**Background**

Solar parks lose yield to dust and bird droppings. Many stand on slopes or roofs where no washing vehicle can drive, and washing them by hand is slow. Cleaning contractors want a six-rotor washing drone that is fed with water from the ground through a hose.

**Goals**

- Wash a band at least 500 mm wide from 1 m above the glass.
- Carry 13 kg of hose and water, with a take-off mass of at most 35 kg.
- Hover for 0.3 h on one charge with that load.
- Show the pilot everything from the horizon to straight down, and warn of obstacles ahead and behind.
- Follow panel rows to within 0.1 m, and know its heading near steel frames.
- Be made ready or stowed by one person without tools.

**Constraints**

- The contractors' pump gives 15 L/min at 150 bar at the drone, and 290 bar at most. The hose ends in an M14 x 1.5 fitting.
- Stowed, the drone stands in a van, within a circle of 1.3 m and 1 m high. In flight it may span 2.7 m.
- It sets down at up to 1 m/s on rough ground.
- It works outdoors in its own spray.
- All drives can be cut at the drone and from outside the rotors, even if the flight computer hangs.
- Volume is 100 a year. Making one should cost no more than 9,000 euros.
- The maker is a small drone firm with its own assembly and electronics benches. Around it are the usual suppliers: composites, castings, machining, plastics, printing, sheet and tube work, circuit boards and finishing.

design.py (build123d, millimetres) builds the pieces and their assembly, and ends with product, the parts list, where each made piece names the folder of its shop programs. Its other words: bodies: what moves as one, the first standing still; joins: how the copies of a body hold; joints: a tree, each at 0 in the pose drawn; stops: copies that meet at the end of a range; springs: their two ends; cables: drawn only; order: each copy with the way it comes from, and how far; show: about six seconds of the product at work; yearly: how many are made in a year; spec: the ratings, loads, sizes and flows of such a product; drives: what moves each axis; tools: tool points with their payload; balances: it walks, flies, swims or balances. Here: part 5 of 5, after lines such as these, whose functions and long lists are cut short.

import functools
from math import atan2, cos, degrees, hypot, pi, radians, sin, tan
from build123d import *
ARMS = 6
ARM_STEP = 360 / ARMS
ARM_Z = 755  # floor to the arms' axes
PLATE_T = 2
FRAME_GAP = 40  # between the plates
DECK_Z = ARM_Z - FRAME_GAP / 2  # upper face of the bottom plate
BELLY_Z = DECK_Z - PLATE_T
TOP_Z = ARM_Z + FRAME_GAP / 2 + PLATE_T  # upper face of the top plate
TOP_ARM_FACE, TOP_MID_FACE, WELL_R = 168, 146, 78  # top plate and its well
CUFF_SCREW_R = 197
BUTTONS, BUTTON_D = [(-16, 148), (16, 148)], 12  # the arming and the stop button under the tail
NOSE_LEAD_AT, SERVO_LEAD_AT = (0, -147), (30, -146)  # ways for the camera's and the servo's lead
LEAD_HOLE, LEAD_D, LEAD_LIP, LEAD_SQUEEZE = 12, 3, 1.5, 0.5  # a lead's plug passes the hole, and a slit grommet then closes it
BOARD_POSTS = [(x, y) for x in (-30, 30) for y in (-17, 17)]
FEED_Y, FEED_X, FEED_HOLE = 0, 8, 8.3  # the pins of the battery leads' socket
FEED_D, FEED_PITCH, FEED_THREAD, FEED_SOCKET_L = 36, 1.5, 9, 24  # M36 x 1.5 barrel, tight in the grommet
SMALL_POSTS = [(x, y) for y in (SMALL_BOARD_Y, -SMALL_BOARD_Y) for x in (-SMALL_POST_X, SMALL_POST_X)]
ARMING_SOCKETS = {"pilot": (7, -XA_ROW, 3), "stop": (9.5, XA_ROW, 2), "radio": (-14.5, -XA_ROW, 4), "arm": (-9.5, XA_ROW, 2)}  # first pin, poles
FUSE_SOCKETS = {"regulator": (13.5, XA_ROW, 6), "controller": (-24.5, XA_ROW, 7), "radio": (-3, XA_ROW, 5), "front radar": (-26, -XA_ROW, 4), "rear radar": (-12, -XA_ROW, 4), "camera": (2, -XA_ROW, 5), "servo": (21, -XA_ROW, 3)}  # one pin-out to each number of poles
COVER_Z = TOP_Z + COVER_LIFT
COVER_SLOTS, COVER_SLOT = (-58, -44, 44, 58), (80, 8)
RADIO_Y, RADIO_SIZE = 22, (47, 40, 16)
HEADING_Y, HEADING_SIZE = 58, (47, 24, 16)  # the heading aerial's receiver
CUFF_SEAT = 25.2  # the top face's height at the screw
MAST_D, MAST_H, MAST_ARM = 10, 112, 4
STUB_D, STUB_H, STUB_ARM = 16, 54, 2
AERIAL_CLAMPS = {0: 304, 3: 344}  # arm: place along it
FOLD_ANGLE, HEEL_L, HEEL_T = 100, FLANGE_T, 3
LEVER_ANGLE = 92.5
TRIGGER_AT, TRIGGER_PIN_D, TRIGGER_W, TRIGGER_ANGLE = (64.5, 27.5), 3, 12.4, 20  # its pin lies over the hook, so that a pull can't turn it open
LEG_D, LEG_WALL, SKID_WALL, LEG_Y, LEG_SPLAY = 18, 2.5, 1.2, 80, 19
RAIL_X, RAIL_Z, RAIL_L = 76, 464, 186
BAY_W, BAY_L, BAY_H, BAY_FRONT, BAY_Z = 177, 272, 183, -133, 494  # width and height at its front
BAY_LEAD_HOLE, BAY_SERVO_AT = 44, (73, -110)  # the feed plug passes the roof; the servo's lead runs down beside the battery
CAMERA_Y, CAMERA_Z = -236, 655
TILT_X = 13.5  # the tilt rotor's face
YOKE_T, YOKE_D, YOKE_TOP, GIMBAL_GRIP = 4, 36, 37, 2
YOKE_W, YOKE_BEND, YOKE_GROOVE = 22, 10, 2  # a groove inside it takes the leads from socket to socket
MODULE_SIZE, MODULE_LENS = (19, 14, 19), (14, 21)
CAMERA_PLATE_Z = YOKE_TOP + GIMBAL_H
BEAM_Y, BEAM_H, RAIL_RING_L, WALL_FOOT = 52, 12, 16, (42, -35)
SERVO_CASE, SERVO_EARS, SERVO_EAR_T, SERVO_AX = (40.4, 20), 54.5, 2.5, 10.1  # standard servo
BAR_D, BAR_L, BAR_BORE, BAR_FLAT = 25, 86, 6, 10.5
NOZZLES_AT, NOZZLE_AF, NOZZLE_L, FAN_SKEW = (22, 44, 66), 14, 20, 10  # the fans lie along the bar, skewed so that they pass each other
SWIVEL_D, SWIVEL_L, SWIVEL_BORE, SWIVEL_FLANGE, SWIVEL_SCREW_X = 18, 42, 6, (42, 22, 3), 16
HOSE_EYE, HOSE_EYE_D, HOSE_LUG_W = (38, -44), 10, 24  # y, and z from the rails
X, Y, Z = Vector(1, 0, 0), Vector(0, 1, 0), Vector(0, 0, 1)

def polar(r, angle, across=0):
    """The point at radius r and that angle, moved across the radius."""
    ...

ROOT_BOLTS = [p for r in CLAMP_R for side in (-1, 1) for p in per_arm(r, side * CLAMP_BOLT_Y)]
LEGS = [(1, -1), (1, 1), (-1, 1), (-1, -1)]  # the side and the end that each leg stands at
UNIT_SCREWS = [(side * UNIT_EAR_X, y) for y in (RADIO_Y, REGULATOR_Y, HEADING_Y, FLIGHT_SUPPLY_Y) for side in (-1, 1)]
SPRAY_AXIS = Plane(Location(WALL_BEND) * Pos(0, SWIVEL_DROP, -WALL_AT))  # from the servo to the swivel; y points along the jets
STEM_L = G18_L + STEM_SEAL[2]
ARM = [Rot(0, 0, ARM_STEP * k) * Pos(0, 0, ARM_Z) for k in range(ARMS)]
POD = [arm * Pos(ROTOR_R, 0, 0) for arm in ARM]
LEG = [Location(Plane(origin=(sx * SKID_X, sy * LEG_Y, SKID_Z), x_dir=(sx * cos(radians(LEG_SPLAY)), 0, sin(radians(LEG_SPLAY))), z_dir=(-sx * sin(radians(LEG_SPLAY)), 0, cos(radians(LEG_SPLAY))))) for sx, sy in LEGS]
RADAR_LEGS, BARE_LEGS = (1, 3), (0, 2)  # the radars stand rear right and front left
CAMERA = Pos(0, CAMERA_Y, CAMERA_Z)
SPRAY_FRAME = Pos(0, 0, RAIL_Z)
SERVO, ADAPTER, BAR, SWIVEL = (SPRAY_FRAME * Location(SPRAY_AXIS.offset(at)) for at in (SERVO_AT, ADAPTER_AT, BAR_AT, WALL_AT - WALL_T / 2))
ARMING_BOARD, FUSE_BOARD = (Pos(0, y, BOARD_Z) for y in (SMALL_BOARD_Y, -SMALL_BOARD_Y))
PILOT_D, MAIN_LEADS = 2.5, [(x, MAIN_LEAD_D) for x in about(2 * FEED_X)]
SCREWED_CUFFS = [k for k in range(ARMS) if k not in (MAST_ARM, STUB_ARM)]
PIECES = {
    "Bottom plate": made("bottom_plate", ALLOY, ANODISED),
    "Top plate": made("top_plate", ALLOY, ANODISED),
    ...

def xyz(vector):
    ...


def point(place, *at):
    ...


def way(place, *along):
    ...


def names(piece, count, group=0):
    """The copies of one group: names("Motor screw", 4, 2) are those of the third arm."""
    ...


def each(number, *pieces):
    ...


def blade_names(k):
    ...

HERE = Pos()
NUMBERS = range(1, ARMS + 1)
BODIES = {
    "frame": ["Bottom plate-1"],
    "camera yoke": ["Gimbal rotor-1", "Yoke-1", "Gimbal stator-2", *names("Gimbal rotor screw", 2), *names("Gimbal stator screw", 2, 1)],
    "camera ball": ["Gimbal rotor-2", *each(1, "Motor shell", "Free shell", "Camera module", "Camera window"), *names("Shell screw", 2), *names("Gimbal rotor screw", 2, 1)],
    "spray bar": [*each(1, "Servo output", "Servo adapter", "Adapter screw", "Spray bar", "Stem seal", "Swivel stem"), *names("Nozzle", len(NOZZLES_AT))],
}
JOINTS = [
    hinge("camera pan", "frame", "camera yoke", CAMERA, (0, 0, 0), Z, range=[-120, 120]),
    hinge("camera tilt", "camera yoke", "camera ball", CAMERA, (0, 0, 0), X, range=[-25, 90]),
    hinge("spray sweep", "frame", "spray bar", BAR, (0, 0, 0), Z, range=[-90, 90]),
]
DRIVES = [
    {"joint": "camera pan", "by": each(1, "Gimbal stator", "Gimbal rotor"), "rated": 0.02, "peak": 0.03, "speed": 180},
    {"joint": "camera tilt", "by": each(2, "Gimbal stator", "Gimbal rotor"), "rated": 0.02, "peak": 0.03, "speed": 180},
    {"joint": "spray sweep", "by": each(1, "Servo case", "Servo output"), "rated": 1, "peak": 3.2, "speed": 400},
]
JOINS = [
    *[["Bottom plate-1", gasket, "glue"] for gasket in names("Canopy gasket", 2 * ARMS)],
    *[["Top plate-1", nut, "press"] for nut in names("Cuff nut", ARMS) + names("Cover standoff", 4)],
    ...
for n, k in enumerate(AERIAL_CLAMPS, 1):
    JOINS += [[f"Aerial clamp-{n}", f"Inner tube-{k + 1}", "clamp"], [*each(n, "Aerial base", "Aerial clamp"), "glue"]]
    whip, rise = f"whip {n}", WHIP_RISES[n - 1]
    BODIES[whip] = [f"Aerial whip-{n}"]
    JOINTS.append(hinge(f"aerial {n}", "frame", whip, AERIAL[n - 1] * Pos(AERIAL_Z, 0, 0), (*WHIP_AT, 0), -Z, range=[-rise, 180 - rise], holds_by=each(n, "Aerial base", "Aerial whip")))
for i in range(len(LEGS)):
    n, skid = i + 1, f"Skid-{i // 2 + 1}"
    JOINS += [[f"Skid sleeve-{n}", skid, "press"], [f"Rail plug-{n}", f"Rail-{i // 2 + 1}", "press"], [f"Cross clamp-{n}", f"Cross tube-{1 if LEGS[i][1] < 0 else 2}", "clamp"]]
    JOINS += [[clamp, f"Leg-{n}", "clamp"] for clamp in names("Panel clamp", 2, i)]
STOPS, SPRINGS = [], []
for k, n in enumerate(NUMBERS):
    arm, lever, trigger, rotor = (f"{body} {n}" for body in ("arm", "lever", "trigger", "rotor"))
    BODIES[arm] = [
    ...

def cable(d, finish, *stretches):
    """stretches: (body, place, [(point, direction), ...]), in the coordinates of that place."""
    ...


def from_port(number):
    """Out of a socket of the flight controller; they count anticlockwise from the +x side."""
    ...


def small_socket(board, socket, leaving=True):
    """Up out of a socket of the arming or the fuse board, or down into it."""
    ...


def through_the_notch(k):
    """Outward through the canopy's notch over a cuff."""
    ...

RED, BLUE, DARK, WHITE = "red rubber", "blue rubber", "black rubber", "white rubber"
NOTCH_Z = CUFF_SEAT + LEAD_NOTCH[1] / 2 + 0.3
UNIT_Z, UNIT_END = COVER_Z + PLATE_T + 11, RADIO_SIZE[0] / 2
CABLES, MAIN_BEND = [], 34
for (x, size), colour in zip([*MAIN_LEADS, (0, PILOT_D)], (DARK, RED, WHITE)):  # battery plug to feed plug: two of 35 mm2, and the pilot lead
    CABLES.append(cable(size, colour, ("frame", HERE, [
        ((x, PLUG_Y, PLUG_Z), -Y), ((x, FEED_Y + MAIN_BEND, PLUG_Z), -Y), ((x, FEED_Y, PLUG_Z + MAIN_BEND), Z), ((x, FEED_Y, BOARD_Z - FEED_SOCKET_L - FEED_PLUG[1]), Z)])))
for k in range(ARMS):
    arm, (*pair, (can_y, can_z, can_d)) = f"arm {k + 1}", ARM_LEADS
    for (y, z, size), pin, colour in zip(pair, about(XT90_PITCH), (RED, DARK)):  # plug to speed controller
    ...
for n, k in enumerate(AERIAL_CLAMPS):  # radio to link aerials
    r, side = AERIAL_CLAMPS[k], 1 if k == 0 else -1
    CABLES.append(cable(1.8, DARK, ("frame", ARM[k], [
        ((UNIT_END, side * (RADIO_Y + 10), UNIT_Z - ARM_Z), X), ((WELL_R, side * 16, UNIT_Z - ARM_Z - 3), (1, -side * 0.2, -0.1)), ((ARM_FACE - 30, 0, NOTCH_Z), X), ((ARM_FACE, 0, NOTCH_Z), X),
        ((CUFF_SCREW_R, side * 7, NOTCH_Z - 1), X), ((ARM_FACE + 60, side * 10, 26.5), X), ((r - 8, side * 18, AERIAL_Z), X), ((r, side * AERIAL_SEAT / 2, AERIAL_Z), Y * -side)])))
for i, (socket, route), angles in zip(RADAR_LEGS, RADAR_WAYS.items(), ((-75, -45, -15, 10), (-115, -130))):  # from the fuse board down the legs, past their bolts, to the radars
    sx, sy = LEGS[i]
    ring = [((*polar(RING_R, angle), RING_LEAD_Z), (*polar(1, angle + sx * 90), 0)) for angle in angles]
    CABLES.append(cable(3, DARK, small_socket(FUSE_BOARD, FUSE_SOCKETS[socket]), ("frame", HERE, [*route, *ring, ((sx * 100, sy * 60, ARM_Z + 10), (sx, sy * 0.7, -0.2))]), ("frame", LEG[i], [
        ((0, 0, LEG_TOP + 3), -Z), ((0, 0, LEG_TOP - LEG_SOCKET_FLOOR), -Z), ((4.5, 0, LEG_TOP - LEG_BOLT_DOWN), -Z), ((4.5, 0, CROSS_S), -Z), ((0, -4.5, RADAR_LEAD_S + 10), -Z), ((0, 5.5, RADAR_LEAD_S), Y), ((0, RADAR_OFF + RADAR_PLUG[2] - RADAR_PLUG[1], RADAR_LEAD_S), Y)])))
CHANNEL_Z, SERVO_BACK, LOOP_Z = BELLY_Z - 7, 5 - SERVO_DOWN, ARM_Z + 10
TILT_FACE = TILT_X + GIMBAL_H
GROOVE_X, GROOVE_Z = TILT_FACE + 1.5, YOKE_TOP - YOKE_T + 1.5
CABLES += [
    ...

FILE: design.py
    cable(3, RED, ("frame", HERE, [
        ((UNIT_END, -39, UNIT_Z), X), ((COVER_SLOTS[3] - 11, -38, UNIT_Z), X), ((COVER_SLOTS[3], -35, COVER_Z + PLATE_T), -Z), ((55, -38, TOP_Z - 1), (-0.4, -0.4, -1)), ((40, -54, LOOP_Z + 2), (-1, -1, 0)),
        ((22, -80, LOOP_Z + 1), (-0.2, -1, 0)), ((20, -96, LOOP_Z), -Y)]), small_socket(FUSE_BOARD, FUSE_SOCKETS["regulator"], False)),
    cable(3, RED, from_port(0), ("frame", HERE, [((COVER_SLOTS[2], -18, COVER_Z), Z), ((COVER_SLOTS[2] - 11, -21, UNIT_Z), -X), ((UNIT_END, -21, UNIT_Z), -X)])),
    cable(3, DARK, from_port(8), ("frame", HERE, [((COVER_SLOTS[1], 13, COVER_Z), Z), ((COVER_SLOTS[1] + 11, 13, UNIT_Z), X), ((-UNIT_END, 13, UNIT_Z), X)])),
    cable(PILOT_D, WHITE, ("frame", HERE, [  # the pilot contacts' three cores to the arming board, and from it a pair to each button, and four cores to the radio for its relay and its supply
        ((0, FEED_Y + FEED_D / 2, DECK_Z + 5), Y), ((9.5, 75, DECK_Z + 5), Y), ((9.5, 87, ARM_Z - 2), Z), ((9.5, 97, LOOP_Z), Y)]), small_socket(ARMING_BOARD, ARMING_SOCKETS["pilot"], False)),
    *[cable(PILOT_D, WHITE, ("frame", HERE, [((x, y, BELLY_Z + 18), Z), ((x, y, ARM_Z), Z), ((0.8 * x, y - 9.5, LOOP_Z), (-x / 50, -1, 0))]), small_socket(ARMING_BOARD, ARMING_SOCKETS[socket], False))
      for (x, y), socket in zip(BUTTONS, ("arm", "stop"))],
    cable(PILOT_D, WHITE, small_socket(ARMING_BOARD, ARMING_SOCKETS["radio"]), ("frame", HERE, [
        ((-11, 97, LOOP_Z), -Y), ((-16, 78, LOOP_Z), (-1, -2, 0)), ((-46, 42, TOP_Z - 3), (-1, -1, 0.6)),
        ((COVER_SLOTS[0], RADIO_Y + 4, COVER_Z + PLATE_T), Z), ((COVER_SLOTS[0] + 11, RADIO_Y, UNIT_Z), X), ((-UNIT_END, RADIO_Y, UNIT_Z), X)])),
    cable(1.8, DARK, ("frame", HERE, [((-UNIT_END, HEADING_Y + 6, UNIT_Z), -X), ((-42, HEADING_Y + 18, UNIT_Z - 1), (-1, 2, -0.2))]),  # heading receiver to its aerial, and to the controller
          through_the_notch(STUB_ARM), ("frame", ARM[STUB_ARM], [((CUFF_SCREW_R - STUB_D / 2, 0, NOTCH_Z), X)])),
    cable(2.5, DARK, from_port(6), ("frame", HERE, [((-5, 74, COVER_Z - 7), Y), ((-5, 84, COVER_Z + 3), Z), ((-5, 74, UNIT_Z), -Y), ((-5, HEADING_Y + HEADING_SIZE[1] / 2, UNIT_Z), -Y)])),
    cable(2.5, DARK, from_port(11), ("frame", ARM[MAST_ARM], [((WELL_R, -6, FRAME_GAP / 2 + 7), X)]), through_the_notch(MAST_ARM),
          ("frame", ARM[MAST_ARM], [((CUFF_SCREW_R - 7, 0, NOTCH_Z + 12), Z), ((CUFF_SCREW_R - 7, 0, CUFF_SEAT + MAST_H), Z)])),
    cable(LEAD_D, DARK, ("frame", HERE, [  # radio and controller to the fuse board
        ((UNIT_END, RADIO_Y - 12, UNIT_Z), X), ((COVER_SLOTS[3] - 11, RADIO_Y - 12, UNIT_Z), X), ((COVER_SLOTS[3], RADIO_Y - 14, COVER_Z + PLATE_T), -Z), ((54, -14, TOP_Z - 3), (-0.3, -1, -0.3)),
        ((18, -64, ARM_Z + 9), (-1, -1, -0.1)), ((2, -96, LOOP_Z), -Y)]), small_socket(FUSE_BOARD, FUSE_SOCKETS["radio"], False)),
    cable(LEAD_D, DARK, from_port(13), ("frame", HERE, [((-17, -96, LOOP_Z), -Y)]), small_socket(FUSE_BOARD, FUSE_SOCKETS["controller"], False)),
    cable(LEAD_D, DARK, small_socket(FUSE_BOARD, FUSE_SOCKETS["camera"]), ("frame", HERE, [  # fuse board to camera
        ((3.5, NOSE_LEAD_AT[1] + 9, LOOP_Z), (-0.4, -1, 0)), ((*NOSE_LEAD_AT, ARM_Z), -Z), ((*NOSE_LEAD_AT, DECK_Z + 1), -Z), ((0, NOSE_LEAD_AT[1] - 10, CHANNEL_Z), -Y),
        ((0, CAMERA_Y + 10, CHANNEL_Z), -Y), ((0, CAMERA_Y, CHANNEL_Z - 10), -Z), ((0, CAMERA_Y, CAMERA_Z + CAMERA_PLATE_Z - 1), -Z)])),
    *[cable(0.8, colour, ("camera yoke", CAMERA * Pos(0, 0.9 * (n - 2), 0), [  # supply, return, the CAN pair and video, from socket to socket
        ((0, 0, YOKE_TOP + 1), -Z), ((0, 0, GROOVE_Z + 2.5), -Z), ((2.5, 0, GROOVE_Z), X), ((TILT_FACE - YOKE_BEND, 0, GROOVE_Z), X),
        ((GROOVE_X, 0, YOKE_TOP - YOKE_T - YOKE_BEND), -Z), ((GROOVE_X, 0, 2.5), -Z), ((GROOVE_X - 2.5, 0, 0), -X)]))
      for n, colour in enumerate((RED, DARK, BLUE, "green rubber", WHITE))],
    cable(2, DARK, ("camera ball", CAMERA, [((TILT_X + 1, 0, 0), -X), ((MODULE_SIZE[0] / 2, 0, 0), -X)])),
    cable(LEAD_D, DARK, small_socket(FUSE_BOARD, FUSE_SOCKETS["servo"]), ("frame", HERE, [  # fuse board to servo, down through the bay
        ((27, SERVO_LEAD_AT[1] + 8.5, LOOP_Z), (0.4, -1, 0)), ((*SERVO_LEAD_AT, ARM_Z), -Z), ((*SERVO_LEAD_AT, BELLY_Z - 3), -Z),
        ((*BAY_SERVO_AT, BAY_Z + BAY_H + 3), -Z), ((*BAY_SERVO_AT, BAY_Z - 3), -Z),
        ((60, -LEG_Y - 28, RAIL_Z + 10), (-1, 0.4, -0.5)), ((50, -LEG_Y - 6, RAIL_Z - 2), (0, 1, -0.4)), ((54, -BEAM_Y, RAIL_Z - 11), Y)]),
        ("frame", SERVO, [((SERVO_AX, 22, SERVO_BACK), X), ((SERVO_AX + 12, 11, SERVO_BACK), -Y), ((SERVO_AX, 0, SERVO_BACK), -X)])),
]


# ---------------------------------------------------------------- order of assembly
def put(what, along=Z, travel=40, place=HERE):
    return {"put": [what] if isinstance(what, str) else what, "from": way(place, *along), "travel": travel}


def group(name, first, *steps):
    return {"group": name, "steps": [{"put": [first] if isinstance(first, str) else first}, *steps]}


def drive_steps(k):
    """The motor, then the pod round it, and the outer tube over the pod's leads."""
    n, pod = k + 1, POD[k]
    low, high = (each(2 * k + j, "Bearing outer ring", "Bearing inner ring") for j in (1, 2))
    return [
        group(f"bell {n}", f"Rotor cap-{n}", put(f"Motor shaft-{n}"), put(f"Magnet ring-{n}", -Z)),
        group(f"motor {n}", f"Motor base-{n}", put(names("Guide pin", 2, k), -Z), put(low, -Z), put(f"Bearing spacer-{n}"), put(f"Wave washer-{n}"), put(high), put(names("Phase grommet", 3, k)),
              put(f"Stator-{n}"), put(names("Phase plug", 3, k), -Z), put(f"@bell {n}"), put(f"Shaft washer-{n}", -Z), put(f"Shaft screw-{n}", -Z)),
        group(f"lamp {n}", f"Lens-{n}", put(f"Lens seal-{n}", -X, place=pod), put(f"Lamp board-{n}", -X, place=pod)),
        group(f"pod {n}", f"Pod housing-{n}", put(f"Speed controller-{n}"), put(f"Capacitor cover-{n}", -X, place=pod), put(names("Capacitor cover screw", 2, k), -X, 45, pod),
              put(f"@motor {n}"), put(names("Motor screw", 4, k), -Z, 50), put(f"@lamp {n}", X, place=pod), put(f"Lens screw-{n}", X, place=pod),
              put(f"Outer tube-{n}", -X, 100, pod), put(f"Pod key screw-{n}", -Y, place=pod), put(names("Pod pinch screw", 2, k), -Y, place=pod), put(f"Fold bung-{n}", -X, place=pod)),
    ]

def arm_steps(k):
    """From the cuff outward: fold, latch, outer tube and pod. The pod's plugs are drawn through the inner tube; the root's bung and they are put in through the top plate's well."""
    n, arm = k + 1, ARM[k]
    aerial = [f"@aerial {k + 1}"] if k in AERIAL_CLAMPS else []
    return [
        put(f"Cuff-{n}", X, 300, arm),
        *[put(clamp, X, 140, arm) for clamp in aerial],
        put(f"Inner hinge-{n}", X, 70, arm), put(f"Hinge key screw-{2 * n - 1}", -Z), put(f"Hinge pinch screw-{2 * n - 1}", -Y, place=arm), put(f"Stop screw-{n}", -X, 20, arm),
        put(f"Outer hinge-{n}", X, 40, arm), put(names("Friction washer", 2, k), -Z, 20),
        put(f"Hinge pin-{n}", Y, place=arm), put(f"Hinge spring washer-{n}", -Y, place=arm), put(f"Hinge pin screw-{n}", -Y, place=arm),
        group(f"latch {n}", f"Lever-{n}", put(f"Roller-{n}", -Z), put(f"Latch pin-{2 * n}", Y, place=arm), put(f"Trigger spring-{n}", -Z), put(f"Trigger-{n}", -Z), put(f"Trigger pin-{n}", Y, place=arm)),
        put(f"@latch {n}", X, 90, arm), put(f"Latch pin-{2 * n - 1}", Y, place=arm),
        *drive_steps(k),
        put(f"@pod {n}", X, 100, arm), put(f"Hinge key screw-{2 * n}", -Z), put(f"Hinge pinch screw-{2 * n}", -Y, place=arm),
        {"put": [f"Root bung-{n}"], "path": [xyz((*polar(r, ARM_STEP * k), z)) for r, z in ((-27, 0), (0, 60))]},
        {"put": [f"Power plug-{n}"], "path": [xyz((*polar(r, ARM_STEP * k), z)) for r, z in ((10, 0), (0, 11), (-9, 0), (0, 60))]},
    ]


def propeller_steps(k):
    """Built on the bench; four screws hold it on the motor."""
    n, washers = k + 1, names("Blade washer", 4, k)
    return [
        *[group(f"blade {n}{j}", bush, put(blade_name)) for j, blade_name, bush in zip("ab", blade_names(k), names("Blade bush", 2, k))],
        group(f"propeller {n}", f"Hub-{n}", put(names("Blade spring", 2, k)), put(washers[::2]), put([f"@blade {n}{j}" for j in "ab"]), put(washers[1::2]), put(f"Hub plate-{n}"),
              put(names("Blade pin", 2, k)), put(names("Blade pin screw", 2, k), -Z)),
        put(f"@propeller {n}"), put(names("Hub screw", 4, k))]


def leg_steps(i):
    n, leg, (sx, sy) = i + 1, LEG[i], LEGS[i]
    steps = [put(f"Brace tee-{n}", X * sx), put(f"Leg-{n}", -Z, 300, leg), put(names("Brace bolt", 2, i), Y * sy), put(names("Brace nut", 2, i), Y * -sy)]
    if i in RADAR_LEGS:
        m = RADAR_LEGS.index(i) + 1
        steps += [put(f"Lead sleeve-{m}", Y, place=leg),
                  group(f"radar {m}", f"Radar bracket-{m}", put(f"Radar-{m}", Y, place=leg), put(names("Radar screw", 2, m - 1), -Y, place=leg), put(f"Radar plug-{m}", -Y, place=leg)),
                  put(f"@radar {m}", -Z, 480, leg), put(f"Radar clamp screw-{m}", -Y, place=leg)]
    else:
        steps.append(put(f"Leg plug-{BARE_LEGS.index(i) + 1}", Y, place=leg))
    upper_first = names("Panel clamp", 2, i)[::-1]
    return steps + [
        *[put(clamp, -Z, 360, leg) for clamp in upper_first], put(names("Panel clamp screw", 2, i), -Y, place=leg),
        put(f"Skid tee-{n}", -Z, place=leg), put(f"Leg socket-{n}", Z, 50, leg), put(f"Leg bolt-{n}", Y, place=leg), put(f"Leg nut-{n}", -Y, place=leg)]


def skid_steps(side):
    pair, leg = (2 * side, 2 * side + 1), LEG[2 * side]
    return [
        put(f"Skid-{side + 1}", Y, 500), put(names("Skid bolt", 4, side), X, place=leg), put(names("Skid nut", 4, side), -X, place=leg),
        *[put(f"Skid sleeve-{i + 1}", Y * LEGS[i][1], 190) for i in pair],
        put(f"Leg panel-{side + 1}", X, place=leg), put(names("Panel screw", 4, side), X, place=leg)]


LOWER_CLAMPS, UPPER_CLAMPS = ([f"Root clamp-{4 * k + j}" for k in range(ARMS) for j in half] for half in ((1, 2), (3, 4)))
ORDER = [
    {"put": ["Bottom plate-1"]},
    put(names("Canopy nut", ARMS) + names("Board standoff", len(BOARD_POSTS + SMALL_POSTS)), -Z), put("Grommet-1"), put(each(1, "Arming button", "Stop button"), -Z), put(names("Button nut", 2)), put(names("Canopy gasket", 2 * ARMS)),
    put(each(1, "Arming board", "Fuse board")), put(names("Board screw", len(SMALL_POSTS))),
    group("board", "Power board-1", put(names("Arm fuse", ARMS)), put(names("Power socket", ARMS)), put("Feed socket-1", -Z)),
    put("@board"), put(names("Carrier standoff", 4)),
    put("Carrier plate-1"), put(names("Carrier screw", 4)), put("Controller pad-1"), put("Flight controller-1"),

    group("undercarriage", "Spray frame-1",
          put(each(1, "Swivel body", "Swivel stem"), place=BAR), put(names("Swivel screw", 2), place=BAR), put("Stem seal-1", -Z, 15, BAR),
          {"put": ["Spray bar-1"], "path": [xyz(SPRAY_AXIS.z_dir * -(STEM_L + 0.5)), xyz(SPRAY_AXIS.y_dir * 60)]}, put(names("Nozzle", len(NOZZLES_AT)), Y, place=BAR),
          group("servo", each(1, "Servo case", "Servo output"), put("Servo adapter-1", place=BAR), put("Adapter screw-1", place=BAR)), put("@servo", -Z, 50, BAR), put(names("Servo screw", 4), -Z, place=BAR),
          put(names("Rail", 2), Y, 170), put(names("Spray frame screw", 2), X),
          *[put(f"Cross clamp-{i + 1}", Y * sy) for i, (_, sy) in enumerate(LEGS)], *[put(f"Rail plug-{i + 1}", Y * sy) for i, (_, sy) in enumerate(LEGS)], put(names("Cross tube", 2), X, 300),
          *[step for i in range(len(LEGS)) for step in leg_steps(i)], *skid_steps(0), *skid_steps(1)),
    put("@undercarriage", -Z), put(names("Leg socket screw", 8)), put(names("Frame standoff", 4)),

    group("ball", "Motor shell-1", put(each(2, "Gimbal stator", "Gimbal rotor"), X), put(names("Gimbal rotor screw", 2, 1), -X),
          put(each(1, "Camera module", "Camera window"), -X), put("Free shell-1", -X), put(names("Shell screw", 2), -X)),
    group("gimbal", "Yoke-1", put(each(1, "Gimbal stator", "Gimbal rotor")), put(names("Gimbal rotor screw", 2), -Z), put("@ball", -X, 60), put(names("Gimbal stator screw", 2, 1), X),
          put("Camera plate-1"), put(names("Gimbal stator screw", 2)), put(names("Camera damper", 4)), put("Camera bracket-1"), put(names("Bracket insert", 2))),
    put(names("Lead grommet", 2)), put("@gimbal", -Z), put(names("Bracket screw", 2)),

    put(names("Clamp dowel", 2 * ARMS), -Z, 20), put(LOWER_CLAMPS),
    group("deck", "Top plate-1", put(names("Cuff nut", ARMS) + names("Cover standoff", 4), -Z), put(names("Clamp dowel", 2 * ARMS, 1)), put(UPPER_CLAMPS, -Z)),
    put("@deck"), put(names("Frame screw", 4)), put(names("Root bolt", len(ROOT_BOLTS)), Z, 60),
    *[put(f"Inner tube-{k + 1}", X, 130, ARM[k]) for k in range(ARMS)], *[{"put": small, "path": [[0, 0, -160], [0, 400, 0]]} for small in (names("Root dowel", ARMS), names("Root nut", len(ROOT_BOLTS)))],
    group("cradle", names("Battery guide", 2), *[put([*names("Bay nut", 2, side), f"Plug bracket nut-{side + 1}"], X * way, 10) for side, way in enumerate((1, -1))],
          put("Baffle-1", -Y), put(names("Baffle screw", 4), -Y), put("Plug bracket-1"), put(names("Plug bracket screw", 2))),
    group("bay", "Battery bay-1", put(names("Door insert", 2), Y, 20), put("@cradle", Y, 280)),
    put("@bay", Y, 300), put(names("Bay bolt", 4), -Z, 60), put("Bay grommet-1", -Z, 10), put("Bay grommet-2", Z, 10),
    {"put": each(1, "Battery plug", "Feed plug", "Feed ring"), "path": [[0, 0, -110], [0, 200, 0]]},  # the main harness goes in as one, in its finished shape
    put(names("Battery plug screw", 2), Y), {"put": ["Roof grommet-1"], "path": [[0, 0, 8], [200, 0, 0]]},

    *[group(f"aerial {k + 1}", f"Aerial clamp-{n}", put(each(n, "Aerial base", "Aerial whip"), -Y, 130)) for n, k in enumerate(AERIAL_CLAMPS, 1)],
    *[step for k in range(ARMS) for step in arm_steps(k)],
    put(names("Aerial screw", 2), -Y), put(names("Cuff screw", len(SCREWED_CUFFS))),
    group("cover", "Cover plate-1", put(names("Avionics nut", len(UNIT_SCREWS)), -Z)),
    put("@cover"), put(names("Cover screw", 4)), put(each(1, "Radio", "Regulator", "Flight regulator", "Heading receiver")), put(names("Avionics screw", len(UNIT_SCREWS))),
    put("Canopy-1", Z, 100), put(names("Canopy screw", ARMS), Z, 100),
    put("Mast stud-1"), put(each(1, "Mast", "Heading aerial")), put("Satellite receiver-1"),

    *[step for k in range(ARMS) for step in propeller_steps(k)],
    put("Battery-1", Y, 270),
    group("door", "Bay door-1", put(each(1, "Door pad", "Door gasket"), -Y), put(names("Door screw", 2), Y), put(names("Door washer", 2), -Y)),
    put("@door", Y),
]


def all_six(joint, value):
    return {joint.format(n): value for n in NUMBERS}


SHOW = [
    {"move": {**all_six("spin {}", 720), "camera tilt": 60}, "seconds": 1},
    {"move": {**all_six("spin {}", 1800), "spray sweep": 60, "camera pan": 45}, "seconds": 1, "steady": True},
    {"move": {**all_six("spin {}", 3240), "spray sweep": -60, "camera pan": -45}, "seconds": 1.3, "steady": True},
    {"move": {**all_six("spin {}", 3960), "spray sweep": 0, "camera pan": 0, "camera tilt": 0}, "seconds": 1},
    {"move": {**all_six("blade fold {}a", 90), **all_six("blade fold {}b", -90), **all_six("catch {}", TRIGGER_ANGLE)}, "seconds": 0.8},
    {"move": all_six("latch {}", LEVER_ANGLE), "seconds": 0.5},
    {"move": all_six("fold {}", FOLD_ANGLE), "seconds": 1.4},
]

product = {
    "name": "Solar panel washing hexacopter",
    "yearly": 100,
    "pieces": PIECES,
    "bodies": BODIES,
    "joins": JOINS,
    "joints": JOINTS,
    "stops": STOPS,
    "springs": SPRINGS,
    "drives": DRIVES,
    "tools": [{"on": "Spray frame-1", "at": point(SPRAY_FRAME, -RAIL_X, *HOSE_EYE), "payload_kg": 13}],  # the hose and its water
    "balances": True,
    # 44.4 V (50.4 charged): the battery's main switch, the 400 A drawer plug, two 35 mm2 leads, the screwed 400 A feed plug, the power board; 90 A in hover, 378 A with all six motors at their peak.
    #   Six XT90 sockets, each behind an 80 A fuse, 4 mm2 pairs, 15 A in hover and 63 A at the peak each: 80 A speed controllers with their capacitor banks; three 80 A bullets to each stator, a pair to each lamp board.
    #   Two pairs, each behind a fuse of its own that breaks 1500 A: the flight regulator and the payload's. The surge diode clamps at 87 V, under the 100 V of transistors, capacitors and regulators.
    # Flight, 12 V 3 A: flight regulator to flight controller, whose current-limited ports feed the satellite and heading receivers at 5 V. The payload's regulator backs it at the second input.
    # Payload, 12 V 6 A and 7.4 V 4 A: regulator to fuse board, where each radar, the gimbal and the spray servo has a resetting fuse; the controller's and the radio's signals join their leads there.
    #   Its plugs can't be swapped to harm: the regulator's has six poles, two to a rail; the controller's seven, the servo's three; the radars share one pin-out, and the radio's five match the camera's.
    #   The gimbal's lead has five cores: 12 V, return and a CAN pair to both motors' drivers and, through their slip rings, 12 V to the camera and its video back.
    # Signals: one CAN lead to each speed controller; coaxial leads from the radio to the two link aerials, and from the heading receiver to its aerial.
    # Stop: a relay on the arming board works the battery's main switch, without the flight controller. The battery's 12 V standby contact feeds its coil through the stop button and the radio's relay, both normally closed. Through a 0.5 A limiter on that board it also feeds the radio.
    #   The momentary arming button pulls it in; one pole then holds it, and the other feeds the enable contact. The stop button, or the handset's cut from outside the rotors, drops it and takes the supply off all six drives.
    #   It stays off when the radio's relay closes again, and when a battery is pushed home, until the arming button is pressed again.
    "cables": CABLES,
    "order": ORDER,
    "show": SHOW,
    "spec": {
        "grams": 21800,
        "volts": 44.4,
        "watts": 4000,  # in hover at 35 kg
        "run_hours": 0.3,
        "loads": [
            {"on": "Rotor cap-1", "newtons": 150, "way": [0, 0, 1]},  # peak thrust
            {"on": "Spray frame-1", "newtons": 330, "way": [0, 0, -1], "at": point(SPRAY_FRAME, -RAIL_X, *HOSE_EYE)},  # the hose, in the hardest climb
            {"in": "Spray bar-1", "bar": 290},  # the most that the ground pump gives
        ],
        "mates": [["Swivel body-1", "M14x1.5"]],
        "flows": [{"of": "water", "bar": 150, "in": point(SWIVEL, 0, 0, SWIVEL_L - 2), "out": point(BAR, 0, BAR_FLAT, z)} for z in NOZZLES_AT],
    },
}
